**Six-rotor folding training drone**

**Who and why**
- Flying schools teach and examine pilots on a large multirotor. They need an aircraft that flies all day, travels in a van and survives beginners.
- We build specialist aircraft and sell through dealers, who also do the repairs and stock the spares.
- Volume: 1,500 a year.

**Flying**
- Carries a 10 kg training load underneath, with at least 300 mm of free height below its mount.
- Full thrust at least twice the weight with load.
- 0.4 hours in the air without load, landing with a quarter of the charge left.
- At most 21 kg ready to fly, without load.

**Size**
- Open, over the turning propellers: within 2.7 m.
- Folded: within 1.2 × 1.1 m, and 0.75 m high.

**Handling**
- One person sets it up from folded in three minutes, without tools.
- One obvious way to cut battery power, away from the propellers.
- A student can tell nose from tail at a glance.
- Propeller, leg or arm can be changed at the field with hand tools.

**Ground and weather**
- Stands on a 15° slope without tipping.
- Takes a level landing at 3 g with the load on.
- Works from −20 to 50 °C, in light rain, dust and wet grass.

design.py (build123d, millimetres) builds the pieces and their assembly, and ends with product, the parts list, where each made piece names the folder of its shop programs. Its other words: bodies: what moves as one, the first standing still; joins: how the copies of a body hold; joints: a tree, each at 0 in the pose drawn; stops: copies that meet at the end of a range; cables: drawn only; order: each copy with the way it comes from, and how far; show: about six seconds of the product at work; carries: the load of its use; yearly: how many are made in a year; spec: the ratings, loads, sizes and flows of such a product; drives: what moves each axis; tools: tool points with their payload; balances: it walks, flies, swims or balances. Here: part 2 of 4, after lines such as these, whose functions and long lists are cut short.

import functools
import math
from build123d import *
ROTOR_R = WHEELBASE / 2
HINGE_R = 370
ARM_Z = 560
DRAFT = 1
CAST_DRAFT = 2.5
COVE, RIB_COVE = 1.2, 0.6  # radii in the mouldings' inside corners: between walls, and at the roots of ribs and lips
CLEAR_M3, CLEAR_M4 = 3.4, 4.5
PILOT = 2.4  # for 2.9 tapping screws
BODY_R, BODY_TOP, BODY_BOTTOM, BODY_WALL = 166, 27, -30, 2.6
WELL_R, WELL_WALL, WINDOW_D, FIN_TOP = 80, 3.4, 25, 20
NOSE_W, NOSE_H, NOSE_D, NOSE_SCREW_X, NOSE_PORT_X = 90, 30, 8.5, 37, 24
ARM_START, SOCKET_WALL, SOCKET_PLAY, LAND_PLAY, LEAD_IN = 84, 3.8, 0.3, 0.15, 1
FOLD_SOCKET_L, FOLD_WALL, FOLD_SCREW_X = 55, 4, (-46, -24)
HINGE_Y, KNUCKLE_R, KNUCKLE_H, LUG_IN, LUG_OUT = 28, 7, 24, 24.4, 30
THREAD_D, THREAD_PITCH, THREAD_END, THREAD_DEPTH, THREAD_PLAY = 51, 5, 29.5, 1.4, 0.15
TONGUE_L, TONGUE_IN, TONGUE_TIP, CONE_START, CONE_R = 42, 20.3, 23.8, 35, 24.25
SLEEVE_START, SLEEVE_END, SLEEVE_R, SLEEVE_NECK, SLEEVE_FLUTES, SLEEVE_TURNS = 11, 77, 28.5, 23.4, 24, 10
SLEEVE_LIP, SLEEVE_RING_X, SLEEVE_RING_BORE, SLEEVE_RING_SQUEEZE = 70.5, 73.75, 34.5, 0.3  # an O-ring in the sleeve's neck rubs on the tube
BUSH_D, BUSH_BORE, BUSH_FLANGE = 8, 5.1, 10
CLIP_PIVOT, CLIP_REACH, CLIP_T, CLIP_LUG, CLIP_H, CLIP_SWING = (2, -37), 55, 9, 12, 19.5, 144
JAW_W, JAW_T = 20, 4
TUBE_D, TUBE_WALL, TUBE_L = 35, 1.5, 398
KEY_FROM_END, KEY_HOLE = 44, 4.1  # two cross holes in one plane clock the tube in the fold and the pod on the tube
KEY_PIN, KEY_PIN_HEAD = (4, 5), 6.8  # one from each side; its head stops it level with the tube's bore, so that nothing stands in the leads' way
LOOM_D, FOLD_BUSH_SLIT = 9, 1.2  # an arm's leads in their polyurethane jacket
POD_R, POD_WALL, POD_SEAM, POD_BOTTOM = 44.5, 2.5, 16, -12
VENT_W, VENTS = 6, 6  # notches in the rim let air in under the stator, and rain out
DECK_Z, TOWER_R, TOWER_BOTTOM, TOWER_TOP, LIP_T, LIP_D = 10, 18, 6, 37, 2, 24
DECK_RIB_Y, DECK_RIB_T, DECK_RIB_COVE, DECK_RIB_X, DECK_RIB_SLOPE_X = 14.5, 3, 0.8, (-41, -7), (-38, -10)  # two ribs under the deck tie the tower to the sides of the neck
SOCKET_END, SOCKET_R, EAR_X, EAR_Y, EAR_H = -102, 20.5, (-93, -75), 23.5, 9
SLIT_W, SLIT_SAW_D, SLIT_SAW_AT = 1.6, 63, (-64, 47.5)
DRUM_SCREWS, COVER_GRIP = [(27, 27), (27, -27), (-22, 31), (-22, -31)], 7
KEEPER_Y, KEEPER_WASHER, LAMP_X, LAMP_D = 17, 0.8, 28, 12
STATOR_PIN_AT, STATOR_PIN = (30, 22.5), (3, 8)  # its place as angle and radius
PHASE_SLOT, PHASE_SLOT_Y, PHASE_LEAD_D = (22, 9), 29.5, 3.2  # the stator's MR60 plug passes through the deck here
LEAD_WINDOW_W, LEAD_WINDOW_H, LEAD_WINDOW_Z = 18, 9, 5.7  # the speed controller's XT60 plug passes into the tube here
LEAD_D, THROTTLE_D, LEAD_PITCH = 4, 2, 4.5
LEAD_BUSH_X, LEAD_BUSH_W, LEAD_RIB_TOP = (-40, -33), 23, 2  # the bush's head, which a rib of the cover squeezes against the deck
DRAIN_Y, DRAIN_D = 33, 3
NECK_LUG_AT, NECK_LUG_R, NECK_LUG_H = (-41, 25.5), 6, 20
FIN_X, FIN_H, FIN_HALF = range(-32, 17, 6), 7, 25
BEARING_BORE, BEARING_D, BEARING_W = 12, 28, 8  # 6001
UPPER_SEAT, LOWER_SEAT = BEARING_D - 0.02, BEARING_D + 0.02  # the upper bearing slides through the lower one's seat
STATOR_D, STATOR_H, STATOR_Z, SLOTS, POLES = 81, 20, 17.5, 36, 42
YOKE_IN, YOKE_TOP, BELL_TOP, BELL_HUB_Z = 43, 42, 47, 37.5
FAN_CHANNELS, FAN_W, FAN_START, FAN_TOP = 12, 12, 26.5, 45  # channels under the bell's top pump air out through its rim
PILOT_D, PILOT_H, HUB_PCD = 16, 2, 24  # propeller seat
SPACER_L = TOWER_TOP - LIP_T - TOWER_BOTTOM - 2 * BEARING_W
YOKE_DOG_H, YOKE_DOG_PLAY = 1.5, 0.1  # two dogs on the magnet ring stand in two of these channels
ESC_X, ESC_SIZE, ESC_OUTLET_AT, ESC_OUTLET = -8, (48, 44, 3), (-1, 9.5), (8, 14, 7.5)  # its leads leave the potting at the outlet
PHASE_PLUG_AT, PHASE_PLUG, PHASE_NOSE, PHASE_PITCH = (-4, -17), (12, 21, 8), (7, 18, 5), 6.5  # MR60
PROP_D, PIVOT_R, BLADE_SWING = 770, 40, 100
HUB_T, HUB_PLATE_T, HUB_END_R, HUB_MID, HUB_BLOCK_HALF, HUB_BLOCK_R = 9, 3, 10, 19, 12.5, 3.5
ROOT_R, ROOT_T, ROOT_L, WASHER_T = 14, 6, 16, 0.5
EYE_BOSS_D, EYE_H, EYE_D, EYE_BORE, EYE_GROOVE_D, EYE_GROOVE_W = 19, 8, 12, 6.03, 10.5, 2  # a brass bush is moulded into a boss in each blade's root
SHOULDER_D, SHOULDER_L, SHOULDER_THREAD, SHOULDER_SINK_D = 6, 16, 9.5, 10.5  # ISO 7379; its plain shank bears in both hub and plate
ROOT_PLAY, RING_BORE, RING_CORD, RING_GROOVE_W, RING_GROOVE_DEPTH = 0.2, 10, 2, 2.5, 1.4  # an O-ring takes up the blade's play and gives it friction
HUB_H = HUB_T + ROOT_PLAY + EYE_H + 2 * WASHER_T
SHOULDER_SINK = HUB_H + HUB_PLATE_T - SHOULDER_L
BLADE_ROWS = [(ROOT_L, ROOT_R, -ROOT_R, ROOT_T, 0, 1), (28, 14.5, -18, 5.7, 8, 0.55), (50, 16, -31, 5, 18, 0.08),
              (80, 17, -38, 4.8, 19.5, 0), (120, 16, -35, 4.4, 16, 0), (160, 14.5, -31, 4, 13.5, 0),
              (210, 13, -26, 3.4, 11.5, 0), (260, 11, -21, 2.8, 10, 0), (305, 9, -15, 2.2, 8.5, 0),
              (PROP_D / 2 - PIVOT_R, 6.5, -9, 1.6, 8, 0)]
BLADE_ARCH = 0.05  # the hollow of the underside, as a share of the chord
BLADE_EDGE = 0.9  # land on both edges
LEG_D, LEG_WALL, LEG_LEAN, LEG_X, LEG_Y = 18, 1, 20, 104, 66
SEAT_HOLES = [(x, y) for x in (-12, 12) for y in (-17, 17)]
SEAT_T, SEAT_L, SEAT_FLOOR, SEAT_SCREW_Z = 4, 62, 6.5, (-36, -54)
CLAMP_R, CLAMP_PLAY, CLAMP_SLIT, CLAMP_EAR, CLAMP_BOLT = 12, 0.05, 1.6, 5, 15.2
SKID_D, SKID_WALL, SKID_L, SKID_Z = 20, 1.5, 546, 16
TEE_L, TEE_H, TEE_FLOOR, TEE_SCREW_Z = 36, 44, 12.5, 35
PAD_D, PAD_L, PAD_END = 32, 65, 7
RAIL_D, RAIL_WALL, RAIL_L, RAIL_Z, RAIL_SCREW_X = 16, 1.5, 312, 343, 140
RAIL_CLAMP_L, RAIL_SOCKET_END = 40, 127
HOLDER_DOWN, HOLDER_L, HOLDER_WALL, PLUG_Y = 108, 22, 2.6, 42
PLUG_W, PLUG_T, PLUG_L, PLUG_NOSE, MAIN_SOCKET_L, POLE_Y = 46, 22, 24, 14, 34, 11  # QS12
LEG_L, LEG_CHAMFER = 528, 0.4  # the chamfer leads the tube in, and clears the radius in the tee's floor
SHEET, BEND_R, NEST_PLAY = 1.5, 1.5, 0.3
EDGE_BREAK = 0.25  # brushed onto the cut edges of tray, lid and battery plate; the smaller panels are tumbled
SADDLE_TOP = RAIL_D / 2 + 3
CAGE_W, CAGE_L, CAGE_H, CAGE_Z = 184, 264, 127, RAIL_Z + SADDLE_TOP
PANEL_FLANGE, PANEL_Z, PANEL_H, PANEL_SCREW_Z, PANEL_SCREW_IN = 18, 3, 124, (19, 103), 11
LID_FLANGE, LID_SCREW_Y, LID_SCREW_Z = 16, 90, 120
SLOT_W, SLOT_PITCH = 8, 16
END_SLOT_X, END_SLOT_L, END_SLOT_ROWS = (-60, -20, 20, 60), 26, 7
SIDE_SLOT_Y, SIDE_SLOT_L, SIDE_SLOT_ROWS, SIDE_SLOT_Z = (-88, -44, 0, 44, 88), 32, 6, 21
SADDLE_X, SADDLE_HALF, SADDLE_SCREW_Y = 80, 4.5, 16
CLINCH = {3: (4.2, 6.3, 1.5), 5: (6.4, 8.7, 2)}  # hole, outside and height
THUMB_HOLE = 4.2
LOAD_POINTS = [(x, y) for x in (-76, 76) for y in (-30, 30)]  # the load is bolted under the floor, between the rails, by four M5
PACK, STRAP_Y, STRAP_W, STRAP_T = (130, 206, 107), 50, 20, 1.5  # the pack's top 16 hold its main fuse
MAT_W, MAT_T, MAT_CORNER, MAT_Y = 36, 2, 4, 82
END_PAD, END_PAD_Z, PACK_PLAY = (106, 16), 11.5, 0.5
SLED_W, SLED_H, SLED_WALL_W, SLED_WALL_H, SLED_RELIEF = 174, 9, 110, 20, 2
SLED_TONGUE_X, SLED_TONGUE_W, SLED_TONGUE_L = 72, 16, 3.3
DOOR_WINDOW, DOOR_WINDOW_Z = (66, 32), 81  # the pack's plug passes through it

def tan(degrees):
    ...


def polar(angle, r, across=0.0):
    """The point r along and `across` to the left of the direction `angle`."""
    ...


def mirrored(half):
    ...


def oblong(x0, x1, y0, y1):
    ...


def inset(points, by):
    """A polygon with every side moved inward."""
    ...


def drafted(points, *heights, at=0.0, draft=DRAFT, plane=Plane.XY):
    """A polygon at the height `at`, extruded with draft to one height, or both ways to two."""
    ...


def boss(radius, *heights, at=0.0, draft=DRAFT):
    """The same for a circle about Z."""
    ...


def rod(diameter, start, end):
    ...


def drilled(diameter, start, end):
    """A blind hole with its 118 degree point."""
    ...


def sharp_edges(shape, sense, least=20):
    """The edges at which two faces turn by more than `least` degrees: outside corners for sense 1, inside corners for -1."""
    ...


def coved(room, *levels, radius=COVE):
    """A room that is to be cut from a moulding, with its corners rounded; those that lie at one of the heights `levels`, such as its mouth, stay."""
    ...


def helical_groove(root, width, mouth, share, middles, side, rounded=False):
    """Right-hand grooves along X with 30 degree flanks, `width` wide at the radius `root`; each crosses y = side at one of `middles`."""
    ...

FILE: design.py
def make_fold_bush():
    """Grips the loom in the inner half's window, so that folding draws it from the coil and not from its plugs. It opens at its slit, which the window shuts."""
    r, bore = WINDOW_D / 2 + BUSH_GRIP, LOOM_D / 2 - BUSH_GRIP
    with BuildPart() as bush:
        with BuildSketch(Plane.XZ):
            Polygon((bore + 0.5, -1.5), (r + 1, -1.5), (r + 1, 0), (r, 0), (r - 0.05, FOLD_WALL - 1), (r - 0.7, FOLD_WALL - 0.3), (bore, FOLD_WALL - 0.3), (bore + 0.05, -1), align=None)
        revolve(axis=Axis.Z)
        add(drafted(oblong(0, WINDOW_D, -FOLD_BUSH_SLIT / 2, FOLD_BUSH_SLIT / 2), -FOLD_WALL, FOLD_WALL, draft=-DRAFT), mode=Mode.SUBTRACT)
    return bush.part


SLEEVE_ROOT, SLEEVE_GROOVE_W, RELIEF_W = THREAD_D / 2 + THREAD_PLAY, 2.5, 5
SLEEVE_RING_ROOT = TUBE_D / 2 + RING_CORD - SLEEVE_RING_SQUEEZE


@functools.cache
def make_lock_sleeve(threaded=True):
    """Its cone wedges the two half shells together. The O-ring's drag keeps it from unwinding in flight, and parks it on the tube when the arm is folded.
    Thread and groove are cut after moulding"""
    mouth, cone, lip = CONE_R + 0.3, CONE_R - 0.02, TUBE_D / 2 + 0.3
    with BuildPart() as sleeve:
        with BuildSketch():
            Polygon((SLEEVE_START, mouth + 1.4), (SLEEVE_START + 1.4, mouth), (CONE_START, cone), (TONGUE_L, TONGUE_TIP - 0.02), (58, 21.3), (SLEEVE_LIP, 21), (SLEEVE_LIP, lip + 0.5),
                    (SLEEVE_LIP + 0.7, lip + 0.05), (SLEEVE_END, lip), (SLEEVE_END, SLEEVE_NECK - 1.6), (SLEEVE_LIP, SLEEVE_NECK), (60, SLEEVE_NECK + 0.7), (TONGUE_L, SLEEVE_R - 0.2),
                    (SLEEVE_START, SLEEVE_R + 0.4), align=None)
        revolve(axis=Axis.X)
        if threaded:
            add(rod(2 * SLEEVE_RING_ROOT, (SLEEVE_RING_X - RING_GROOVE_W / 2, 0, 0), (SLEEVE_RING_X + RING_GROOVE_W / 2, 0, 0)), mode=Mode.SUBTRACT)
            add(rod(2 * SLEEVE_ROOT + 0.2, (THREAD_END, 0, 0), (THREAD_END + RELIEF_W, 0, 0)), mode=Mode.SUBTRACT)
            for side, first in ((1, 0), (-1, -1)):
                middles = [SLEEVE_START + n * THREAD_PITCH / 2 for n in range(first, 9, 2)]
                add(helical_groove(SLEEVE_ROOT, SLEEVE_GROOVE_W, CONE_R - 0.1, 0.5, middles, side), mode=Mode.SUBTRACT)
        flute = Solid.make_cone(1.2, 2, 45, Plane((SLEEVE_START + 4, SLEEVE_R + 0.8, 0), z_dir=(1, -0.015, 0)))
        add([flute.rotate(Axis.X, 360 * k / SLEEVE_FLUTES) for k in range(SLEEVE_FLUTES)], mode=Mode.SUBTRACT)
    return sleeve.part


BUSH_L = LUG_OUT - KNUCKLE_H - 0.2


def make_hinge_bush():
    """Knurled where it is pressed into the lug."""
    with BuildPart() as bush:
        with BuildSketch(Plane.XZ):
            Polygon((BUSH_BORE / 2, 1), (BUSH_FLANGE / 2, 1), (BUSH_FLANGE / 2, 0), (BUSH_D / 2, 0), (BUSH_D / 2, 0.4 - BUSH_L), (BUSH_D / 2 - 0.4, -BUSH_L), (BUSH_BORE / 2, -BUSH_L), align=None)
        revolve(axis=Axis.Z)
    return bush.part


CLIP_EAR_LOW, CLIP_EAR_HIGH = -CLIP_LUG, CLIP_LUG + 0.9  # the upper gap squeezes a rubber washer


@functools.cache
def make_arm_clip():
    """A fork on a vertical pivot; its jaw snaps over the neighbour's folded tube."""
    half, wide, jaw = CLIP_T / 2, JAW_W / 2, TUBE_D / 2 - 0.1
    flat = Plane.XZ
    with BuildPart() as clip:
        with BuildSketch(Plane.XY.shift_origin((-CLIP_REACH, 0, 0))):
            Polygon((jaw, 0), (jaw + 0.15, wide), (jaw + JAW_T - 0.15, wide), (jaw + JAW_T, 0), (jaw + JAW_T - 0.15, -wide), (jaw + 0.15, -wide), align=None)
        revolve(axis=Axis((-CLIP_REACH, 0, 0), (0, 1, 0)))
        add(drafted([(-CLIP_REACH, 0), (-CLIP_REACH - 8, 14), (-CLIP_REACH - 17, 19), (-CLIP_REACH - 30, 19), (-CLIP_REACH - 30, -19), (-CLIP_REACH - 17, -19), (-CLIP_REACH - 8, -14)],
                    -wide, wide, draft=-DRAFT, plane=flat), mode=Mode.SUBTRACT)
        add(drafted([(0, -CLIP_H), (0, CLIP_H), (-12, CLIP_H), (-25, 12), (-39, 12), (-35.5, 0), (-39, -12), (-25, -12), (-12, -CLIP_H)], -half, half, plane=flat))
        add(rod(CLIP_T, (0, 0, -CLIP_H + 0.1), (0, 0, CLIP_H - 0.1)))
        add(drafted(oblong(-5.4, 8, CLIP_EAR_LOW, CLIP_EAR_HIGH), -half - 1, half + 1, draft=-0.5, plane=flat), mode=Mode.SUBTRACT)
        for side in (1, -1):
            for window in ([(-8.4, 1.5), (-8.4, 15.2), (-5, 15.2), (-5, 17), (-11.3, 17), (-19.5, 11.9), (-19.5, 1.5)], [(-22.2, 1.5), (-22.2, 9.2), (-35.4, 9.2), (-33.6, 1.5)]):
                add(drafted([(x, side * z) for x, z in window], -half, half, draft=-DRAFT, plane=flat), mode=Mode.SUBTRACT)
        add(rod(4.2, (0, 0, -CLIP_H), (0, 0, CLIP_H)), mode=Mode.SUBTRACT)
    return clip.part


# ================================================================ pods
TUBE_END = HINGE_R + FOLD_WALL + TUBE_L - ROTOR_R
SOCKET_EDGE, NECK_WAIST, NECK_COVE = (TUBE_END + 2.3, 17.5), (TUBE_END + 3.4, 16.1), 3  # the socket's chamfer runs into the neck by a radius
EARS = [(x, side * EAR_Y) for side in (1, -1) for x in EAR_X]
POD_SCREWS = [*EARS, *DRUM_SCREWS]
NECK_LUGS = [(NECK_LUG_AT[0], side * NECK_LUG_AT[1]) for side in (1, -1)]
KEEPERS = [(0, KEEPER_Y), (0, -KEEPER_Y)]
HUB_SCREWS = [polar(a, HUB_PCD / 2) for a in (45, 135, 225, 315)]
TOWER_STOCK, KEEPER_DEPTH = 0.5, 8
GATE_PAD, GATE_PAD_H = oblong(POD_R - 1.5, POD_R + 0.02, -4.5, 4.5), 3.2  # a flat where the die's gate is trimmed
SOCKET_BORE, STATOR_PIN_XY = TUBE_D + 0.05, polar(*STATOR_PIN_AT)
LEAD_WINDOW = oblong(-LEAD_WINDOW_W / 2, LEAD_WINDOW_W / 2, LEAD_WINDOW_Z - LEAD_WINDOW_H / 2, LEAD_WINDOW_Z + LEAD_WINDOW_H / 2)
PHASE_WINDOW = oblong(-PHASE_SLOT[0] / 2, PHASE_SLOT[0] / 2, PHASE_SLOT_Y - PHASE_SLOT[1] / 2, PHASE_SLOT_Y + PHASE_SLOT[1] / 2)
KEY_SCREW_X, KEY_BOSS_Z, UPPER_SEAT_Z, CHAMFER = TUBE_END - KEY_FROM_END, -SOCKET_R - 3, TOWER_TOP - LIP_T - BEARING_W, 0.5


def deck_ribs():
    """As deep as the drum's wall at the neck, they rise over the speed controller to the tower's foot."""
    start, end = DECK_RIB_SLOPE_X
    with BuildPart() as ribs:
        add([drafted(oblong(*DECK_RIB_X, y - DECK_RIB_T / 2, y + DECK_RIB_T / 2), 0, at=DECK_Z, draft=3) for y in (DECK_RIB_Y, -DECK_RIB_Y)])
        with BuildSketch(Plane.XZ):
            Polygon((start, 0), (0, 0), (0, TOWER_BOTTOM), (end, TOWER_BOTTOM), align=None)
        extrude(amount=POD_R, both=True, mode=Mode.SUBTRACT)
    return ribs.part


@functools.cache
def make_pod_base(machined=True):
    """A collar that is slit on both sides clamps the arm's tube, and a screw from below keys it; the tower carries the stator outside and the bearings inside."""
    deck, inner = DECK_Z + POD_WALL, POD_R - POD_WALL
    with BuildPart() as base:
        with BuildSketch() as neck:
            Polygon((TUBE_END, 0), (TUBE_END, SOCKET_EDGE[1]), SOCKET_EDGE, NECK_WAIST, (-41, 15.6), (-37, 9), (-37, 0), align=None)
            fillet(neck.vertices().sort_by_distance((*NECK_WAIST, 0))[0], NECK_COVE)
        revolve(axis=Axis.X)
        split(bisect_by=Plane.XY, keep=Keep.TOP)
        with BuildSketch():
            Polygon((SOCKET_END, 0), (SOCKET_END, SOCKET_R), (TUBE_END, SOCKET_R), SOCKET_EDGE, (TUBE_END + 3, 0), align=None)
        revolve(axis=Axis.X)
        add(boss(POD_R, POD_SEAM, draft=1.5))
        add(drafted(GATE_PAD, GATE_PAD_H, draft=0.5))
        add([drafted(oblong(*EAR_X, side * 18, side * (EAR_Y + 2)), -3.5, 3.5, draft=CAST_DRAFT) for side in (1, -1)])
        with Locations(*EARS):
            add(boss(4.8, -COVER_GRIP, EAR_H, draft=CAST_DRAFT))
        with Locations((KEY_SCREW_X, 0)):
            add(boss(4.6, KEY_BOSS_Z, at=3 - SOCKET_R, draft=CAST_DRAFT))
        add(boss(inner, DECK_Z, draft=3), mode=Mode.SUBTRACT)
        add(boss(inner, deck, at=POD_SEAM, draft=3), mode=Mode.SUBTRACT)
        with PolarLocations(POD_R, VENTS, start_angle=30):
            add(drafted(oblong(-4, 2, -VENT_W / 2, VENT_W / 2), deck, at=POD_SEAM, draft=5), mode=Mode.SUBTRACT)
        with Locations(STATOR_PIN_XY):
            add(boss(3.4, STATOR_Z + TOWER_STOCK, at=DECK_Z + 1, draft=CAST_DRAFT))
        add(boss(TOWER_R + 2.4, STATOR_Z + TOWER_STOCK, at=DECK_Z + 1, draft=CAST_DRAFT))
        add(boss(TOWER_R + 0.9, TOWER_TOP, at=STATOR_Z, draft=1.5))
        add(boss(TOWER_R + 0.5, TOWER_BOTTOM, at=DECK_Z + 1, draft=3))
        add(deck_ribs())
        corners = sharp_edges(base.part, -1).filter_by_position(Axis.X, -inner, -TOWER_R)
        fillet([edge for edge in corners if abs(abs(edge.center().Y) - DECK_RIB_Y) < POD_WALL], DECK_RIB_COVE)
        with Locations(*KEEPERS):
            add(boss(4.6, TOWER_BOTTOM, at=DECK_Z + 1, draft=3))
        with Locations(*DRUM_SCREWS):
            add(boss(5, 0, at=DECK_Z + 1, draft=3))
        add(drafted(PHASE_WINDOW, DECK_Z, at=deck, draft=-3), mode=Mode.SUBTRACT)
        add(boss(BEARING_D / 2 - 0.3, TOWER_TOP - LIP_T - TOWER_STOCK, at=TOWER_BOTTOM, draft=1.5), mode=Mode.SUBTRACT)
        add(boss(LIP_D / 2, TOWER_TOP, at=TOWER_TOP - LIP_T - TOWER_STOCK, draft=3), mode=Mode.SUBTRACT)
        add(Plane.YZ * boss(TUBE_D / 2 - 0.3, TUBE_END - TOWER_STOCK, at=SOCKET_END, draft=1), mode=Mode.SUBTRACT)
        add(drafted(LEAD_WINDOW, LEAD_BUSH_X[0], at=TUBE_END - 1, draft=1.5, plane=Plane.YZ), mode=Mode.SUBTRACT)
        if machined:
            add(rod(SOCKET_BORE, (SOCKET_END, 0, 0), (TUBE_END, 0, 0)), mode=Mode.SUBTRACT)
            add(Solid.make_cone(SOCKET_BORE / 2 + 0.5, SOCKET_BORE / 2, 0.5, Plane.YZ.offset(SOCKET_END)), mode=Mode.SUBTRACT)
            with BuildSketch(Plane.XZ):
                Polygon((0, TOWER_BOTTOM), (LOWER_SEAT / 2 + CHAMFER, TOWER_BOTTOM), (LOWER_SEAT / 2, TOWER_BOTTOM + CHAMFER), (LOWER_SEAT / 2, UPPER_SEAT_Z), (UPPER_SEAT / 2, UPPER_SEAT_Z),
                        (UPPER_SEAT / 2, TOWER_TOP - LIP_T), (0, TOWER_TOP - LIP_T), align=None)
                Polygon((TOWER_R, STATOR_Z), (TOWER_R + 10, STATOR_Z), (TOWER_R + 10, TOWER_TOP), (TOWER_R - CHAMFER, TOWER_TOP), (TOWER_R, TOWER_TOP - CHAMFER), align=None)
            revolve(axis=Axis.Z, mode=Mode.SUBTRACT)
            add(drilled(STATOR_PIN[0], (*STATOR_PIN_XY, STATOR_Z), (*STATOR_PIN_XY, STATOR_Z - STATOR_PIN[1] / 2)), mode=Mode.SUBTRACT)
            add(rod(4, (KEY_SCREW_X, 0, KEY_BOSS_Z), (KEY_SCREW_X, 0, 0)), mode=Mode.SUBTRACT)
            with BuildSketch():
                SlotCenterPoint((SOCKET_END, SLIT_SAW_AT[1]), SLIT_SAW_AT, SLIT_SAW_D)
                mirror(about=Plane.XZ)
            extrude(amount=SLIT_W / 2, both=True, mode=Mode.SUBTRACT)
            add([rod(4, (x, y, 0), (x, y, deck + 1)) for x, y in POD_SCREWS], mode=Mode.SUBTRACT)
            add([rod(CLEAR_M4, (x, y, 0), (x, y, -COVER_GRIP - 3)) for x, y in EARS], mode=Mode.SUBTRACT)
            add([drilled(3, (x, y, TOWER_BOTTOM), (x, y, TOWER_BOTTOM + KEEPER_DEPTH)) for x, y in KEEPERS], mode=Mode.SUBTRACT)
    return base.part


@functools.cache
def make_pod_cover():
    """The speed controller's heat sink. Three ribs centre it in the base, a fourth clamps the lead bush. Its rim is laid in liquid gasket"""
    inner, floor = POD_R - POD_WALL, POD_BOTTOM + POD_WALL
    with BuildPart() as cover:
        add(boss(POD_R, POD_BOTTOM, draft=1.5))
        add(drafted(GATE_PAD, -GATE_PAD_H, draft=0.5))
        with Locations(*NECK_LUGS):
            add(boss(NECK_LUG_R, -NECK_LUG_H, draft=1.5))
            add(boss(NECK_LUG_R - POD_WALL - 0.5, -POD_WALL, at=-NECK_LUG_H, draft=3), mode=Mode.SUBTRACT)
        add(boss(inner, floor, draft=3), mode=Mode.SUBTRACT)
        with PolarLocations(0, 3, start_angle=-90, angular_range=270):
            add(drafted(oblong(inner - 3.5, inner + 1, -1.3, 1.3), 0, at=floor - 1, draft=2))
            add(drafted(oblong(inner - 3, inner - 0.1, -0.9, 0.9), 1.5, draft=8))
        add(drafted(oblong(LEAD_BUSH_X[0] + 1.5, LEAD_BUSH_X[1] - 1.5, -LEAD_WINDOW_W / 2, LEAD_WINDOW_W / 2), LEAD_RIB_TOP, at=floor - 1, draft=2))
        for x in FIN_X:
            reach = min(math.sqrt(39**2 - x**2), FIN_HALF)
            add(drafted(oblong(x - 1.2, x + 1.2, -reach, reach), POD_BOTTOM - FIN_H, at=POD_BOTTOM + 1, draft=CAST_DRAFT))
        add(drafted(oblong(FIN_X[0], FIN_X[-1], -1.2, 1.2), POD_BOTTOM - FIN_H, at=POD_BOTTOM + 1, draft=CAST_DRAFT))
        with Locations(*DRUM_SCREWS):
            add(boss(5.2, 0, at=floor - 1, draft=3))
            add(boss(4, -COVER_GRIP, at=POD_BOTTOM, draft=3), mode=Mode.SUBTRACT)
            add(boss(CLEAR_M4 / 2 + 0.35, -COVER_GRIP - 0.1, draft=3), mode=Mode.SUBTRACT)
        with Locations((LAMP_X, 0)):
            add(boss(LAMP_D / 2 + 0.2, POD_BOTTOM, at=floor, draft=3), mode=Mode.SUBTRACT)
        with Locations((0, DRAIN_Y)):
            add(boss(DRAIN_D / 2, POD_BOTTOM, at=floor, draft=3), mode=Mode.SUBTRACT)
    return cover.part


BUSH_GRIP, GROMMET_SQUEEZE = 0.2, 0.6


def make_lead_bush():
    """One of two halves that close round the leads where they enter the pod; z = 0 is the leads' plane. Its bead snaps over the window's far edge."""
    (shoulder, end), neck, head = LEAD_BUSH_X, LEAD_WINDOW_W / 2 + BUSH_GRIP, LEAD_BUSH_W / 2
    half = [(TUBE_END - 0.5, neck), (shoulder, neck), (shoulder, head), (end, head)]
    with BuildPart() as bush:
        add(drafted([*half, *((x, -y) for x, y in reversed(half))], LEAD_WINDOW_H / 2, draft=2))
        add(drafted(oblong(TUBE_END - 1.5, TUBE_END, -neck - 0.5, neck + 0.5), LEAD_WINDOW_H / 2 + 0.5, draft=DRAFT))
        add([rod(0.9 * d, (TUBE_END - 2, n * LEAD_PITCH, 0), (end, n * LEAD_PITCH, 0)) for n, d in ((-1, LEAD_D), (0, THROTTLE_D), (1, LEAD_D))], mode=Mode.SUBTRACT)
    return bush.part


def make_phase_grommet():
    """One of two halves that close round the stator's leads once their plug is through the deck; y = 0 is the leads' plane, z = 0 the deck's underside."""
    half, depth = (size / 2 + GROMMET_SQUEEZE for size in PHASE_SLOT)
    with BuildPart() as grommet:
        for lip, low, high in ((0, -1, POD_WALL + 0.5), (1.2, -1.5, 0), (0.2, POD_WALL, POD_WALL + 1.2)):
            add(drafted(oblong(-half - lip, half + lip, low, high), depth + lip, draft=0.6, plane=Plane.XZ))
        add([rod(0.9 * PHASE_LEAD_D, (n * PHASE_PITCH, 0, -POD_WALL), (n * PHASE_PITCH, 0, 2 * POD_WALL)) for n in (-1, 0, 1)], mode=Mode.SUBTRACT)
    return grommet.part


BELL_BOSS_R, BELL_BOSS_Z, BELL_HUB_R, BELL_WEB = 8, TOWER_TOP - LIP_T, 17, 41.5
BELL_BORE, BELL_CHAMFER = BEARING_BORE - 0.03, 1
BELL_SPIGOT_IN, BELL_SPIGOT_R, BELL_SPIGOT_Z = 40.6, YOKE_IN - 0.02, YOKE_TOP - 4  # bonded in the yoke with retaining compound
# As turned, from the boss that stands on the upper bearing out to the flange that lies on the yoke: (radius, height).
BELL_UNDERSIDE = [(BELL_BOSS_R, BELL_BOSS_Z), (BELL_BOSS_R, BELL_HUB_Z), (BELL_HUB_R, BELL_HUB_Z), (BELL_HUB_R, BELL_SPIGOT_Z), (BELL_SPIGOT_R - CHAMFER, BELL_SPIGOT_Z),
                  (BELL_SPIGOT_R, BELL_SPIGOT_Z + CHAMFER), (BELL_SPIGOT_R, YOKE_TOP), (POD_R, YOKE_TOP)]


def make_bell():
    """Closed on top against rain; the vanes between its channels make it the motor's fan."""
    with BuildPart() as bell:
        with BuildSketch(Plane.XZ):
            Polygon((BELL_BORE / 2, BELL_BOSS_Z), *BELL_UNDERSIDE, (POD_R, BELL_TOP - BELL_CHAMFER), (POD_R - BELL_CHAMFER, BELL_TOP), (BELL_BORE / 2, BELL_TOP), align=None)
        revolve(axis=Axis.Z)
        with BuildSketch(Plane.XY.offset(BELL_WEB)):
            Circle(BELL_SPIGOT_IN)
            Circle(BELL_HUB_R, mode=Mode.SUBTRACT)
        extrude(amount=BELL_BOSS_Z - BELL_WEB, mode=Mode.SUBTRACT)
        with BuildSketch(Plane.XY.offset(FAN_TOP)):
            with PolarLocations(POD_R, FAN_CHANNELS):
                SlotCenterToCenter(2 * (POD_R - FAN_START), FAN_W)
        extrude(amount=BELL_BOSS_Z - FAN_TOP, mode=Mode.SUBTRACT)
        add([rod(4, (x, y, BELL_BOSS_Z), (x, y, BELL_TOP)) for x, y in HUB_SCREWS], mode=Mode.SUBTRACT)
    return bell.part


SHAFT_END, SHAFT_THREAD = TOWER_BOTTOM + 0.5, 13  # the end stays inside the lower bearing, so that the screw clamps the rings


def make_motor_shaft():
    """Its head bears on the bell and centres the propeller hub."""
    r, top = BEARING_BORE / 2, BELL_TOP + PILOT_H
    with BuildPart() as shaft:
        with BuildSketch(Plane.XZ):
            Polygon((0, SHAFT_END), (r - LEAD_IN, SHAFT_END), (r, SHAFT_END + LEAD_IN), (r, BELL_TOP), (PILOT_D / 2 - 0.02, BELL_TOP), (PILOT_D / 2 - 0.02, top - 0.5),
                    (PILOT_D / 2 - 0.52, top), (0, top), align=None)
        revolve(axis=Axis.Z)
        add(drilled(5, (0, 0, SHAFT_END), (0, 0, SHAFT_END + SHAFT_THREAD)), mode=Mode.SUBTRACT)
    return shaft.part


OUTER_SPACER, INNER_SPACER = (BEARING_D - 0.2, 24), (15.8, BEARING_BORE + 0.2)  # outside and bore
SPACER_COLLAR = (OUTER_SPACER[1] - 0.8, 1, 4)  # outside, from and to


def make_outer_spacer():
    return make_ring(*OUTER_SPACER, SPACER_L)


def make_inner_spacer():
    """Its collar keeps it within 0.4 of the axis until the shaft is in."""
    with BuildPart() as spacer:
        with BuildSketch(Plane.XY.offset(SPACER_COLLAR[1])):
            Circle(SPACER_COLLAR[0] / 2)
            Circle(INNER_SPACER[1] / 2, mode=Mode.SUBTRACT)
        extrude(amount=SPACER_COLLAR[2] - SPACER_COLLAR[1])
        add(make_ring(*INNER_SPACER, SPACER_L))
    return spacer.part


# ================================================================ propellers
HUB_PLAN = [(-PIVOT_R - HUB_END_R, -HUB_END_R, HUB_END_R - 1), (0, -HUB_MID, 30), (PIVOT_R + HUB_END_R, -HUB_END_R, HUB_END_R - 1),
            (PIVOT_R + HUB_END_R, HUB_END_R, HUB_END_R - 1), (0, HUB_MID, 30), (-PIVOT_R - HUB_END_R, HUB_END_R, HUB_END_R - 1)]
PIVOTS = [(PIVOT_R, 0), (-PIVOT_R, 0)]
# The block's corners are the blades' stops.
HUB_BLOCK_END = PIVOT_R + HUB_BLOCK_R - (ROOT_R + HUB_BLOCK_R - (HUB_BLOCK_HALF - HUB_BLOCK_R) * math.cos(math.radians(BLADE_SWING))) / math.sin(math.radians(BLADE_SWING))
HUB_LIGHTENING, HUB_LIGHTENING_D = [(17.5, 0), (-17.5, 0)], 8


def hub_outline():
    with BuildSketch() as outline:
        Polygon(*(corner[:2] for corner in HUB_PLAN), align=None)
        for x, y, radius in HUB_PLAN:
            fillet(outline.vertices().sort_by_distance((x, y, 0))[0], radius)
    return outline.sketch


def make_propeller_hub():
    with BuildPart() as hub:
        extrude(hub_outline(), amount=HUB_T)
        with BuildSketch():
            RectangleRounded(2 * HUB_BLOCK_END, 2 * HUB_BLOCK_HALF, HUB_BLOCK_R)
        extrude(amount=HUB_H)
        with BuildSketch():
            Circle(PILOT_D / 2)
            with Locations(*HUB_SCREWS):
                Circle(CLEAR_M4 / 2)
            with Locations(*PIVOTS):
                Circle(SHOULDER_D / 2)
            with Locations(*HUB_LIGHTENING):
                Circle(HUB_LIGHTENING_D / 2)
        extrude(amount=HUB_H, mode=Mode.SUBTRACT)
        add([rod(SHOULDER_SINK_D, (x, y, 0), (x, y, SHOULDER_SINK)) for x, y in PIVOTS], mode=Mode.SUBTRACT)
        with BuildSketch(Plane.XY.offset(HUB_T)):
            with Locations(*PIVOTS):
                Circle((RING_BORE + RING_CORD + RING_GROOVE_W) / 2)
                Circle((RING_BORE + RING_CORD - RING_GROOVE_W) / 2, mode=Mode.SUBTRACT)
        extrude(amount=-RING_GROOVE_DEPTH, mode=Mode.SUBTRACT)
    return hub.part


HUB_PLATE_HOLES = [*((at, CLEAR_M4) for at in HUB_SCREWS), *((at, SHOULDER_D + 0.1) for at in PIVOTS)]


def make_hub_plate():
    with BuildPart() as plate:
        extrude(hub_outline(), amount=HUB_PLATE_T)
        add([rod(d, (*at, 0), (*at, HUB_PLATE_T)) for at, d in HUB_PLATE_HOLES], mode=Mode.SUBTRACT)
    return plate.part


def blade_skin(row, hand):
    """Points of the upper and the lower skin at one station, from the leading to the trailing edge."""
    x, lead, trail, thick, pitch, blunt = row
    land = BLADE_EDGE + blunt * (thick - BLADE_EDGE)
    upper, lower = [], []
    for s, fullness in ((0, 0), (0.06, 0.56), (0.16, 0.88), (0.32, 1), (0.55, 0.84), (0.8, 0.44), (1, 0)):
        y = lead + s * (trail - lead)
        swell = (thick - land) * fullness
        arch = y * tan(pitch) + BLADE_ARCH * (1 - blunt) * (lead - trail) * 4 * s * (1 - s)
        upper.append((x, hand * y, arch + land / 2 + swell * (0.9 - 0.4 * blunt)))
        lower.append((x, hand * y, arch - land / 2 - swell * (0.1 + 0.4 * blunt)))
    return upper, lower


def make_blade_bush():
    """Runs on the blade's bolt. Its groove and its knurl key it in the nylon."""
    side = [(EYE_GROOVE_D / 2, EYE_GROOVE_W / 2), (EYE_D / 2, EYE_GROOVE_W / 2), (EYE_D / 2, EYE_H / 2), (EYE_BORE / 2, EYE_H / 2)]
    with BuildPart() as bush:
        with BuildSketch(Plane.XZ):
            Polygon(*side, *((r, -z) for r, z in reversed(side)), align=None)
        revolve(axis=Axis.Z)
    return bush.part

@functools.cache
def make_blade(hand):
    """hand 1 turns anticlockwise, seen from above; -1 is its mirror image."""
    sections = []
    for row in BLADE_ROWS:
        upper, lower = blade_skin(row, hand)
        skins = [Edge.make_spline([Vector(p) for p in skin], parameters=[0, 0.08, 0.18, 0.34, 0.56, 0.8, 1]) for skin in (upper, lower)]
        sections.append(Face(Wire([skins[0], Edge.make_line(upper[-1], lower[-1]), skins[1], Edge.make_line(lower[0], upper[0])])))
    with BuildPart() as blade:
        with BuildSketch():
            Circle(ROOT_R)
            Rectangle(ROOT_L, 2 * ROOT_R, align=(Align.MIN, Align.CENTER))
        extrude(amount=ROOT_T / 2, both=True)
        loft(sections)
        add(boss(EYE_BOSS_D / 2 + 1, -EYE_H / 2, EYE_H / 2, draft=14))
        add([make_blade_bush(), rod(EYE_BORE + 1, (0, 0, -EYE_H), (0, 0, EYE_H))], mode=Mode.SUBTRACT)
    return blade.part


def make_blade_ccw():
    return make_blade(1)


def make_blade_cw():
    return make_blade(-1)


# ================================================================ landing gear; z is along the leg
LEG_RUN = (ARM_Z + BODY_BOTTOM - SKID_Z) / math.cos(math.radians(LEG_LEAN))
SKID_X = LEG_X + (ARM_Z + BODY_BOTTOM - SKID_Z) * tan(LEG_LEAN)
RAIL_CLAMP_X = SKID_X - (RAIL_Z - SKID_Z) * tan(LEG_LEAN)
LEVEL = Plane.XY.rotated((0, LEG_LEAN, 0))  # the horizontal plane, as the leg's fittings see it
LEG_BORE = LEG_D + CLAMP_PLAY
EAR_END = CLAMP_BOLT + 3.8


def clamp_ear(z0, z1, side):
    """A flat ear beside the leg, in the XZ plane."""
    return drafted([(side * 8, z0), (side * (EAR_END - 2), z0), (side * EAR_END, z0 + 2), (side * EAR_END, z1 - 2), (side * (EAR_END - 2), z1), (side * 8, z1)],
                   -CLAMP_EAR, CLAMP_EAR, draft=2, plane=Plane.XZ)


def clamp_slit(z0, z1, side, start=7):
    return drafted(oblong(-CLAMP_SLIT / 2, CLAMP_SLIT / 2, z0, z1), side * (EAR_END + 3), at=side * start, draft=-0.6, plane=Plane.YZ)


def across(diameter, x, z):
    return rod(diameter, (x, -20, z), (x, 20, z))


SEAT_DRILLED = SEAT_L - SEAT_FLOOR - LEG_CHAMFER / tan(59)  # the leg's end bears on the cone that the drill leaves
SEAT_HOLE_AT = [LEVEL.from_local_coords((x, y, 0)) for x, y in SEAT_HOLES]


@functools.cache
def make_leg_seat(holes=True):
    with BuildPart() as seat:
        add(drafted(oblong(-16.5, 16, -23, 23), -12, at=8))
        split(bisect_by=LEVEL.offset(-SEAT_T), keep=Keep.TOP)
        add(boss(CLAMP_R + 0.7, -SEAT_L, at=8, draft=0.7))
        add(drafted(oblong(-EAR_END - 0.6, -8, -CLAMP_EAR - 0.45, CLAMP_EAR + 0.45), -SEAT_L, at=8, draft=0.6))
        split(bisect_by=LEVEL, keep=Keep.BOTTOM)
        add(boss(LEG_D / 2 - 0.15, -SEAT_FLOOR, at=-SEAT_L, draft=0.6), mode=Mode.SUBTRACT)
        add(boss(LEG_D / 2 - 1.2, 8, at=-SEAT_FLOOR, draft=-2), mode=Mode.SUBTRACT)
        add([clamp_slit(-SEAT_L - 1, -SEAT_FLOOR - 8, -1), clamp_slit(-SEAT_FLOOR - 9, -0.5, -1, start=CLAMP_R + 0.5)], mode=Mode.SUBTRACT)
        if holes:
            add(drilled(LEG_D, (0, 0, -SEAT_L), (0, 0, SEAT_DRILLED - SEAT_L)), mode=Mode.SUBTRACT)
            add([rod(CLEAR_M4, at + LEVEL.z_dir, at - LEVEL.z_dir * (SEAT_T + 1)) for at in SEAT_HOLE_AT], mode=Mode.SUBTRACT)
            add([across(CLEAR_M3, -CLAMP_BOLT, z) for z in SEAT_SCREW_Z], mode=Mode.SUBTRACT)
    return seat.part


RAIL_WAY = -LEVEL.x_dir
RAIL_SOCKET_R, RAIL_BOSS = RAIL_D / 2 + 3, RAIL_D / 2 + 8
RAIL_SCREW_AT = RAIL_WAY * (RAIL_CLAMP_X - RAIL_SCREW_X)


@functools.cache
def make_rail_clamp():
    """A slit collar on the leg, with a trough that the cross rail is bolted into."""
    mouth = RAIL_CLAMP_X - RAIL_SOCKET_END
    on_screw, r = Plane(RAIL_SCREW_AT, z_dir=(0, -1, 0)), RAIL_D / 2 + 0.05
    with BuildPart() as trough:
        with BuildSketch(Plane((0, 0, 0), x_dir=LEVEL.z_dir, z_dir=RAIL_WAY)):
            Circle(r)
            Polygon((r, 0), (r + 0.4, CLAMP_R), (-r - 0.4, CLAMP_R), (-r, 0), align=None)
        extrude(amount=mouth + 1)
        add(drafted(oblong(-60, 1.2 - CLAMP_R, -40, 40), CLAMP_R, at=-CLAMP_R, draft=2, plane=Plane.XZ), mode=Mode.INTERSECT)
    with BuildPart() as clamp:
        add(rod(2 * RAIL_SOCKET_R, (0, 0, 0), RAIL_WAY * mouth))
        split(bisect_by=Plane.XZ, keep=Keep.TOP)
        add(on_screw * boss(4.4, RAIL_BOSS, at=2, draft=1.5))
        Cylinder(CLAMP_R, RAIL_CLAMP_L)
        add(trough.part, mode=Mode.SUBTRACT)
        add(clamp_ear(-8, 8, 1))
        Cylinder(LEG_BORE / 2, RAIL_CLAMP_L, mode=Mode.SUBTRACT)
        add(clamp_slit(-RAIL_CLAMP_L, RAIL_CLAMP_L, 1), mode=Mode.SUBTRACT)
        add([across(CLEAR_M3, CLAMP_BOLT, 0), across(CLEAR_M3, RAIL_SCREW_AT.X, RAIL_SCREW_AT.Z)], mode=Mode.SUBTRACT)
    return clamp.part


TEE_R = SKID_D / 2 + 2.6
TEE_BOSS = TEE_R + 0.15


@functools.cache
def make_skid_tee():
    """The skid runs along x."""
    with BuildPart() as tee:
        Cylinder(TEE_R, TEE_L, rotation=(0, 90, 0))
        add(rod(2 * CLAMP_R, (0, 0, 0), (0, 0, TEE_H)))
        fillet(sharp_edges(tee.part, -1, 10), COVE)
        add(clamp_ear(TEE_SCREW_Z - 7, TEE_H - 1, 1))
        fillet(sharp_edges(tee.part, -1), RIB_COVE)
        add(Plane.XZ * boss(4.2, -TEE_BOSS, TEE_BOSS))
        Cylinder(SKID_D / 2 + 0.05, TEE_L, rotation=(0, 90, 0), mode=Mode.SUBTRACT)
        add(coved(rod(LEG_BORE, (0, 0, TEE_FLOOR), (0, 0, TEE_H)), TEE_H, radius=LEG_CHAMFER), mode=Mode.SUBTRACT)
        add(coved(clamp_slit(TEE_FLOOR + 5, TEE_H + 1, 1), TEE_H + 1, radius=RIB_COVE), mode=Mode.SUBTRACT)
        add([across(CLEAR_M3, CLAMP_BOLT, TEE_SCREW_Z), across(CLEAR_M3, 0, 0)], mode=Mode.SUBTRACT)
    return tee.part


def make_leg_tube():
    with BuildPart() as tube:
        add(make_ring(LEG_D, LEG_D - 2 * LEG_WALL, LEG_L))
        chamfer(tube.edges().filter_by(GeomType.CIRCLE).group_by(SortBy.RADIUS)[-1], LEG_CHAMFER)
    return tube.part


def make_skid():
    with BuildPart() as skid:
        with BuildSketch(Plane.YZ):
            Circle(SKID_D / 2)
            Circle(SKID_D / 2 - SKID_WALL, mode=Mode.SUBTRACT)
        extrude(amount=SKID_L / 2, both=True)
        add([across(CLEAR_M3, x, 0) for x in (-LEG_Y, LEG_Y)], mode=Mode.SUBTRACT)
    return skid.part


def make_cross_rail():
    with BuildPart() as rail:
        with BuildSketch(Plane.YZ):
            Circle(RAIL_D / 2)
            Circle(RAIL_D / 2 - RAIL_WALL, mode=Mode.SUBTRACT)
        extrude(amount=RAIL_L / 2, both=True)
        add([across(CLEAR_M3, x, 0) for x in (-RAIL_SCREW_X, RAIL_SCREW_X)], mode=Mode.SUBTRACT)
    return rail.part


def make_foot_pad():
    """z = 0 is the skid's end."""
    r, bore, mouth = PAD_D / 2, SKID_D / 2 - 0.4, PAD_END - PAD_L
    with BuildPart() as pad:
        with BuildSketch(Plane.XZ) as section:
            Polygon((0, 0), (bore, 0), (bore, mouth + 1), (bore + 1, mouth), (r - 0.6, mouth), (r, mouth + 0.6), (r, PAD_END), (0, PAD_END), align=None)
            fillet(section.vertices().sort_by_distance((r, PAD_END, 0))[0], 3)
        revolve(axis=Axis.Z)
    return pad.part


POCKET_END = PLUG_Y + PLUG_W / 2 + HOLDER_WALL
HOLDER_BOLTS = (CLAMP_BOLT, -POCKET_END - 4.6)


@functools.cache
def make_plug_holder(holes=True):
    """Two slit clamps: one on the right rear leg, one round the main socket."""
    half = HOLDER_L / 2
    pocket = oblong(-PLUG_T / 2, PLUG_T / 2, -PLUG_Y - PLUG_W / 2, -PLUG_Y + PLUG_W / 2)
    with BuildPart() as holder:
        add(boss(CLAMP_R + 0.2, -half, half))
        add(drafted(inset(pocket, -HOLDER_WALL), -half, half))
        add(drafted(oblong(-1.8, 1.8, -PLUG_Y + PLUG_W / 2, -8), -half, half))
        add([drafted(oblong(-CLAMP_EAR, CLAMP_EAR, *ear), -half, half) for ear in ((8, EAR_END + 0.6), (HOLDER_BOLTS[1] - 4.4, 1 - POCKET_END))])
        add(boss(LEG_D / 2, -half, half, draft=-0.6), mode=Mode.SUBTRACT)
        add(drafted(pocket, -half, half, draft=-0.6), mode=Mode.SUBTRACT)
        add([drafted(oblong(-CLAMP_SLIT / 2, CLAMP_SLIT / 2, *slit), -half, half, draft=-DRAFT) for slit in ((0, EAR_END + 3), (HOLDER_BOLTS[1] - 7, -PLUG_Y))], mode=Mode.SUBTRACT)
        if holes:
            add([across(CLEAR_M3, y, 0).rotate(Axis.Z, 90) for y in HOLDER_BOLTS], mode=Mode.SUBTRACT)
    return holder.part


# ================================================================ cage; z = 0 is the underside of its floor
def channel(width, depth):
    """The section of a bent channel, open upward, with its back on y = 0."""
    with BuildSketch() as section:
        RectangleRounded(width, 2 * depth, BEND_R + SHEET, align=(Align.CENTER, Align.MIN))
        with Locations((0, SHEET)):
            RectangleRounded(width - 2 * SHEET, 2 * depth, BEND_R, align=(Align.CENTER, Align.MIN), mode=Mode.SUBTRACT)
        Rectangle(width, depth, align=(Align.CENTER, Align.MIN), mode=Mode.INTERSECT)
    return section.sketch


def openings(slots, holes):
    """slots: (x, y, length, width, angle); holes: (x, y, diameter)."""
    with BuildSketch() as cut:
        for x, y, length, width, angle in slots:
            with Locations((x, y)):
                SlotOverall(length, width, rotation=angle)
        for x, y, diameter in holes:
            with Locations((x, y)):
                Circle(diameter / 2)
    return cut.sketch


HERRINGBONE = [(side * 32, y, 56, SLOT_W, side * 35) for side in (1, -1) for y in range(-100, 101, 20)]
SADDLES = [(x, y) for y in (-LEG_Y, LEG_Y) for x in (-SADDLE_X, SADDLE_X)]
SADDLE_SCREWS = [(x, y + dy) for x, y in SADDLES for dy in (-SADDLE_SCREW_Y, SADDLE_SCREW_Y)]
FLOOR_HOLES = [*((x, y, CLEAR_M3) for x, y in SADDLE_SCREWS), *((x, y, CLINCH[5][0]) for x, y in LOAD_POINTS)]
PANEL_SCREW_Y = CAGE_L / 2 - PANEL_SCREW_IN
PANEL_W, LID_W = CAGE_W - 2 * (SHEET + NEST_PLAY), CAGE_W + 2 * (SHEET + NEST_PLAY)
LID_TOP, SLED_TOP = CAGE_H + SHEET + BEND_R, SHEET + SLED_H
END_SLOTS = [*((x, 14 + SLOT_PITCH * row, END_SLOT_L, SLOT_W, 0) for x in END_SLOT_X for row in range(END_SLOT_ROWS)),
             *((side * SLED_TONGUE_X, SLED_TOP - SHEET / 2 - PANEL_Z, SLED_TONGUE_W + 3, SHEET + 1.1, 0) for side in (1, -1))]
DOOR_SLOTS = [(0, DOOR_WINDOW_Z - PANEL_Z, *DOOR_WINDOW, 0),
              *((x, z, *shape) for x, z, *shape in END_SLOTS if abs(x) > DOOR_WINDOW[0] / 2 or abs(z + PANEL_Z - DOOR_WINDOW_Z) > DOOR_WINDOW[1] / 2 + SLOT_W)]
SIDE_SLOTS = [(y, SIDE_SLOT_Z + SLOT_PITCH * row, SIDE_SLOT_L, SLOT_W, 0) for y in SIDE_SLOT_Y for row in range(SIDE_SLOT_ROWS)]
SIDE_HOLES = [*((y * PANEL_SCREW_Y, z, hole) for y, hole in ((1, THUMB_HOLE), (-1, CLEAR_M3)) for z in PANEL_SCREW_Z), *((y * LID_SCREW_Y, LID_SCREW_Z, CLINCH[3][0]) for y in (1, -1))]


def make_cage_tray():
    with BuildPart() as tray:
        extrude(Plane.XZ * channel(CAGE_W, CAGE_H), amount=CAGE_L / 2, both=True)
        extrude(openings(HERRINGBONE, []), amount=SHEET, mode=Mode.SUBTRACT)
        extrude(Plane.YZ * openings(SIDE_SLOTS, []), amount=CAGE_W, both=True, mode=Mode.SUBTRACT)
        chamfer(sharp_edges(tray.part, 1), EDGE_BREAK)
        extrude(openings([], FLOOR_HOLES), amount=SHEET, mode=Mode.SUBTRACT)
        extrude(Plane.YZ * openings([], SIDE_HOLES), amount=CAGE_W, both=True, mode=Mode.SUBTRACT)
    return tray.part


def end_panel(slots):
    """Its flanges point to +y."""
    with BuildPart() as panel:
        extrude(channel(PANEL_W, PANEL_FLANGE), amount=PANEL_H)
        extrude(Plane.XZ * openings(slots, []), amount=2 * SHEET, both=True, mode=Mode.SUBTRACT)
        add([rod(CLINCH[3][0], (-PANEL_W, PANEL_SCREW_IN, z - PANEL_Z), (PANEL_W, PANEL_SCREW_IN, z - PANEL_Z)) for z in PANEL_SCREW_Z], mode=Mode.SUBTRACT)
    return panel.part


def make_cage_panel():
    return end_panel(END_SLOTS)


def make_cage_door():
    return end_panel(DOOR_SLOTS)


def make_cage_lid():
    """Built on its back, with the flanges upward."""
    with BuildPart() as lid:
        extrude(Plane.XZ * channel(LID_W, LID_FLANGE), amount=CAGE_L / 2, both=True)
        extrude(openings(HERRINGBONE, []), amount=SHEET, mode=Mode.SUBTRACT)
        chamfer(sharp_edges(lid.part, 1), EDGE_BREAK)
        add([rod(CLEAR_M3, (-LID_W, y, LID_TOP - LID_SCREW_Z), (LID_W, y, LID_TOP - LID_SCREW_Z)) for y in (-LID_SCREW_Y, LID_SCREW_Y)], mode=Mode.SUBTRACT)
    return lid.part


SLED_END, SLED_WALL_Y = CAGE_L / 2 - SHEET - NEST_PLAY, PACK[1] / 2 + PACK_PLAY + MAT_T
SLED_SLOTS = [*((x, y, *shape) for x, y, *shape in HERRINGBONE if abs(y) < MAT_Y - MAT_W / 2),
              *((x * (PACK[0] / 2 + 1), y * STRAP_Y, STRAP_W + 6, 4, 90) for x in (1, -1) for y in (1, -1))]


def sled_outline(half_width, wall_end):
    """The battery plate in plan: between its ears, a relief on each side frees the end wall."""
    nose = SLED_TONGUE_W / 2
    with BuildSketch() as plan:
        Rectangle(2 * half_width, 2 * SLED_END)
        with PolarLocations(0, 2):
            with Locations((-SLED_TONGUE_X, SLED_END), (SLED_TONGUE_X, SLED_END)):
                Polygon(*mirrored([(nose, 0), (nose, SLED_TONGUE_L - 1.5), (nose - 1.5, SLED_TONGUE_L)]), align=None)
            with Locations((0, wall_end)):
                Rectangle(SLED_WALL_W + SLED_RELIEF, SLED_END, align=(Align.CENTER, Align.MIN), mode=Mode.SUBTRACT)
            with Locations(*((side * (SLED_WALL_W + SLED_RELIEF) / 2, SLED_END) for side in (1, -1))):
                SlotOverall(2 * (SLED_END - SLED_WALL_Y + BEND_R + SHEET), SLED_RELIEF, rotation=90, mode=Mode.SUBTRACT)
    return plan.sketch


def make_battery_plate():
    """z = 0 is its top. It stands on two flanges, end walls hold the pack, and the tongues of its ears seat the front panel and the door."""
    with BuildPart() as plate:
        extrude(Plane.XZ * channel(SLED_W, SLED_H).rotate(Axis.Z, 180), amount=CAGE_L, both=True)
        extrude(sled_outline(SLED_W, SLED_WALL_Y - BEND_R), amount=-SLED_H, mode=Mode.INTERSECT)
        extrude(Pos(0, 0, -SHEET) * (Plane.YZ * channel(2 * (SLED_WALL_Y + SHEET), SLED_WALL_H + SHEET)), amount=SLED_WALL_W / 2, both=True)
        extrude(openings(SLED_SLOTS, []), amount=-SHEET, mode=Mode.SUBTRACT)
        chamfer(sharp_edges(plate.part, 1), EDGE_BREAK)
    return plate.part


def make_battery_mat():
    """Keeps the pack from chafing on its plate."""
    with BuildPart() as mat:
        with BuildSketch():
            RectangleRounded(PACK[0], MAT_W, MAT_CORNER)
        extrude(amount=MAT_T)
    return mat.part


def make_battery_pad():
    """Lines an end wall of the battery plate."""
    with BuildPart() as pad:
        with BuildSketch():
            RectangleRounded(*END_PAD, MAT_CORNER)
        extrude(amount=MAT_T)
    return pad.part


SADDLE_CLAMP_Z = 1 - CLAMP_BOLT


@functools.cache
def make_cage_saddle(holes=True):
    """A slit collar on a rail that runs along x, with a pad for the cage's floor."""
    half, end = SADDLE_HALF, SADDLE_SCREW_Y + 3.6
    pad = mirrored([(end - 7.2, SADDLE_TOP - 3), (end - 7.2, 3), (end, 3), (end, SADDLE_TOP)])
    with BuildPart() as saddle:
        add(Plane.YZ * boss(SADDLE_TOP - 0.1, -half, half))
        add(drafted(pad, -half, half, draft=0.6, plane=Plane.YZ))
        add(drafted(oblong(-CLAMP_EAR, CLAMP_EAR, -EAR_END, -RAIL_D / 2), -half, half, draft=0.6, plane=Plane.YZ))
        add(Plane.YZ * boss(RAIL_D / 2, -half, half, draft=-0.6), mode=Mode.SUBTRACT)
        add(drafted(oblong(-CLAMP_SLIT / 2, CLAMP_SLIT / 2, -EAR_END - 1, 0), -half, half, draft=-DRAFT, plane=Plane.YZ), mode=Mode.SUBTRACT)
        add([rod(PILOT, (0, y, SADDLE_TOP), (0, y, 0)) for y in (-SADDLE_SCREW_Y, SADDLE_SCREW_Y)], mode=Mode.SUBTRACT)
        if holes:
            add(across(CLEAR_M3, 0, SADDLE_CLAMP_Z), mode=Mode.SUBTRACT)
    return saddle.part


# ================================================================ bought parts
STANDING = (Align.CENTER, Align.CENTER, Align.MIN)
HANGING = (Align.CENTER, Align.CENTER, Align.MAX)


def make_ring(outside, bore, height):
    with BuildPart() as ring:
        with BuildSketch():
            Circle(outside / 2)
            Circle(bore / 2, mode=Mode.SUBTRACT)
        extrude(amount=height)
    return ring.part


def make_screw(kind, d, length):
    """kind: cap (ISO 4762), button (ISO 7380), tapping (pan head) or thumb."""
    head = {"cap": {3: (5.5, 3), 4: (7, 4), 5: (8.5, 5)}, "button": {3: (5.7, 1.65), 4: (7.6, 2.2), 5: (9.5, 2.75)}, "tapping": {2.9: (5.5, 2.4)}, "thumb": {3: (12, 7.5)}}
    wide, high = head[kind][d]
    r, edge = d / 2, wide / 2
    crown = {"cap": [(edge, 0.9 * high), (0.9 * edge, high)], "button": [(edge, 0.15 * high), (0.8 * edge, 0.6 * high), (0.42 * edge, high)],
             "tapping": [(edge, 0.58 * high), (0.65 * edge, high)], "thumb": [(3, 5), (edge, 5), (edge, high)]}[kind]
    tip = [(0.3, -length), (r, 0.8 * d - length)] if kind == "tapping" else [(0.77 * r, -length), (r, 0.12 * d - length)]
    with BuildPart() as screw:
        with BuildSketch(Plane.XZ):
            Polygon((0, -length), *tip, (r, 0), (3 if kind == "thumb" else edge, 0), *crown, (0, high), align=None)
        revolve(axis=Axis.Z)
        if kind != "thumb":
            with BuildSketch(Plane.XY.offset(high)):
                RegularPolygon((0.4 if kind == "cap" else 0.3) * d, 6, major_radius=False)
            extrude(amount=-0.55 * high, mode=Mode.SUBTRACT)
    return screw.part


def make_lock_nut(d):
    flats, metal, high = {3: (5.5, 2.4, 4), 4: (7, 3.2, 5), 5: (8, 4.7, 6.2)}[d]
    with BuildPart() as nut:
        with BuildSketch():
            RegularPolygon(flats / 2, 6, major_radius=False)
        extrude(amount=metal)
        with Locations((0, 0, metal)):
            Cone(0.47 * flats, 0.4 * flats, high - metal, align=STANDING)
        Cylinder(d / 2, high, align=STANDING, mode=Mode.SUBTRACT)
    return nut.part


def make_insert(d, length):
    with BuildPart() as insert:
        Cylinder((d + 1) / 2, length, align=HANGING)
        Cylinder(d / 2, length, align=HANGING, mode=Mode.SUBTRACT)
    return insert.part


def make_clinch_nut(d):
    hole, outside, high = CLINCH[d]
    with BuildPart() as nut:
        with BuildSketch(Plane.XZ):
            Polygon((d / 2, -0.9), (hole / 2, -0.9), (hole / 2, 0), (outside / 2, 0), (outside / 2, high), (d / 2, high), align=None)
        revolve(axis=Axis.Z)
    return nut.part


def make_spring_pin(d, length):
    """Without its slot"""
    with BuildPart() as pin:
        add(make_ring(d, 0.6 * d, length))
        chamfer(pin.edges().filter_by(GeomType.CIRCLE).sort_by(SortBy.RADIUS)[-2:], 0.1 * d)
    return pin.part


def make_tube_pin():
    """z = 0 is the top of its countersunk head. Without its grooves"""
    r, length, head = KEY_PIN[0] / 2, KEY_PIN[1], KEY_PIN_HEAD / 2
    with BuildPart() as pin:
        with BuildSketch(Plane.XZ):
            Polygon((0, -length), (r - 0.3, -length), (r, 0.3 - length), (r, r - head), (head, 0), (0, 0), align=None)
        revolve(axis=Axis.Z)
    return pin.part


def make_outer_arm_tube():
    with BuildPart() as tube:
        add(make_ring(TUBE_D, TUBE_D - 2 * TUBE_WALL, TUBE_L))
        add([rod(KEY_HOLE, (0, -TUBE_D, z), (0, TUBE_D, z)) for z in (KEY_FROM_END, TUBE_L - KEY_FROM_END)], mode=Mode.SUBTRACT)
    return tube.part


def make_shoulder_screw():
    with BuildPart() as screw:
        Cylinder(5, 4.5, align=STANDING)
        Cylinder(SHOULDER_D / 2 - 0.01, SHOULDER_L, align=HANGING)
        Cylinder(2.5, SHOULDER_L + SHOULDER_THREAD, align=HANGING)
        with BuildSketch(Plane.XY.offset(4.5)):
            RegularPolygon(1.5, 6, major_radius=False)
        extrude(amount=-2.5, mode=Mode.SUBTRACT)
    return screw.part


def make_o_ring(bore):
    with BuildPart() as ring:
        Torus((bore + RING_CORD) / 2, RING_CORD / 2)
    return ring.part


def make_motor_stator():
    """Laminated core with 36 wound teeth."""
    with BuildPart() as stator:
        with BuildSketch():
            Circle(29)
            with PolarLocations(34, SLOTS):
                Rectangle(11, 2.4)
            with PolarLocations(STATOR_D / 2 - 0.7, SLOTS):
                Rectangle(1.2, 5.6)
            with PolarLocations(23.5, 6):
                Circle(2.6, mode=Mode.SUBTRACT)
            with Locations(STATOR_PIN_XY):
                Circle(STATOR_PIN[0] / 2 + 0.1, mode=Mode.SUBTRACT)
            Circle(TOWER_R + 0.02, mode=Mode.SUBTRACT)
        extrude(amount=STATOR_H)
        with Locations((0, 0, STATOR_H / 2)):
            with PolarLocations(34, SLOTS):
                Box(9, 4.6, STATOR_H + 5)
    return stator.part


def make_magnet_ring():
    """Steel yoke with 42 magnets and two driving dogs."""
    with BuildPart() as ring:
        add(make_ring(2 * POD_R, 2 * YOKE_IN, YOKE_TOP + YOKE_DOG_H - STATOR_Z))
        with BuildSketch():
            with PolarLocations(STATOR_D / 2 + 1.55, POLES):
                Rectangle(2.2, 5)
        extrude(amount=STATOR_H)
        with BuildSketch(Plane.XY.offset(YOKE_TOP - STATOR_Z)):
            Circle(POD_R + 1)
            Rectangle(FAN_W - YOKE_DOG_PLAY, 3 * POD_R, mode=Mode.SUBTRACT)
        extrude(amount=YOKE_DOG_H, mode=Mode.SUBTRACT)
    return ring.part


def make_speed_controller():
    """A board on a heat spreader, potted all over with its transistors, its capacitors and the roots of its supply and throttle leads; a socket takes the phases."""
    top = ESC_SIZE[2]
    with BuildPart() as controller:
        Box(*ESC_SIZE, align=STANDING)
        with Locations((-11, 13, top)):
            Box(22, 14, 2, align=STANDING)
        add([rod(8, (x, -21, top + 3.6), (x, -8, top + 3.6)) for x in (-19.5, -11)])
        with Locations((ESC_OUTLET_AT[0] - ESC_X, ESC_OUTLET_AT[1], top)):
            Box(*ESC_OUTLET, align=(Align.MIN, Align.CENTER, Align.MIN))
        with Locations((PHASE_PLUG_AT[0] - ESC_X, PHASE_PLUG_AT[1], top + PHASE_PLUG[2] / 2)):
            Box(10, *PHASE_PLUG[1:], align=(Align.MAX, Align.CENTER, Align.CENTER))
            Box(*(size - 0.04 for size in PHASE_NOSE), align=(Align.MAX, Align.CENTER, Align.CENTER), mode=Mode.SUBTRACT)
    return controller.part


def make_phase_plug():
    with BuildPart() as plug:
        Box(*PHASE_PLUG, align=(Align.MIN, Align.CENTER, Align.CENTER))
        Box(PHASE_NOSE[0] - 0.5, *PHASE_NOSE[1:], align=(Align.MAX, Align.CENTER, Align.CENTER))
    return plug.part


def make_position_lamp():
    with BuildPart() as lamp:
        with BuildSketch(Plane.XZ):
            Polygon((0, 5), (LAMP_D / 2, 5), (LAMP_D / 2, 0), (8, 0), (8, -2), (5, -5), (0, -5), align=None)
        revolve(axis=Axis.Z)
    return lamp.part


def make_status_module():
    """Lens and USB-C receptacle stand flush in the nose panel."""
    with BuildPart() as module:
        with Locations((9, 0, 0.6)):
            Box(42, 15, NOSE_D - 2.6, align=STANDING)
        with BuildSketch(Plane.XY.offset(NOSE_D - 2)):
            SlotOverall(17.8, 5.8)
            with Locations((NOSE_PORT_X, 0)):
                SlotOverall(12.8, 6.8, rotation=90)
        extrude(amount=2)
        with BuildSketch(Plane.XY.offset(NOSE_D)):
            with Locations((NOSE_PORT_X, 0)):
                SlotOverall(8.4, 2.6, rotation=90)
        extrude(amount=-6.5, mode=Mode.SUBTRACT)
    return module.part


XT60_W, XT60_H, XT60_NOSE = 15.5, 8.2, 7.7
XT60_KEY = [(-6.9, 0.8), (4.9, 0.8), (6.9, 2.8), (6.9, 5.4), (4.9, 7.4), (-6.9, 7.4)]
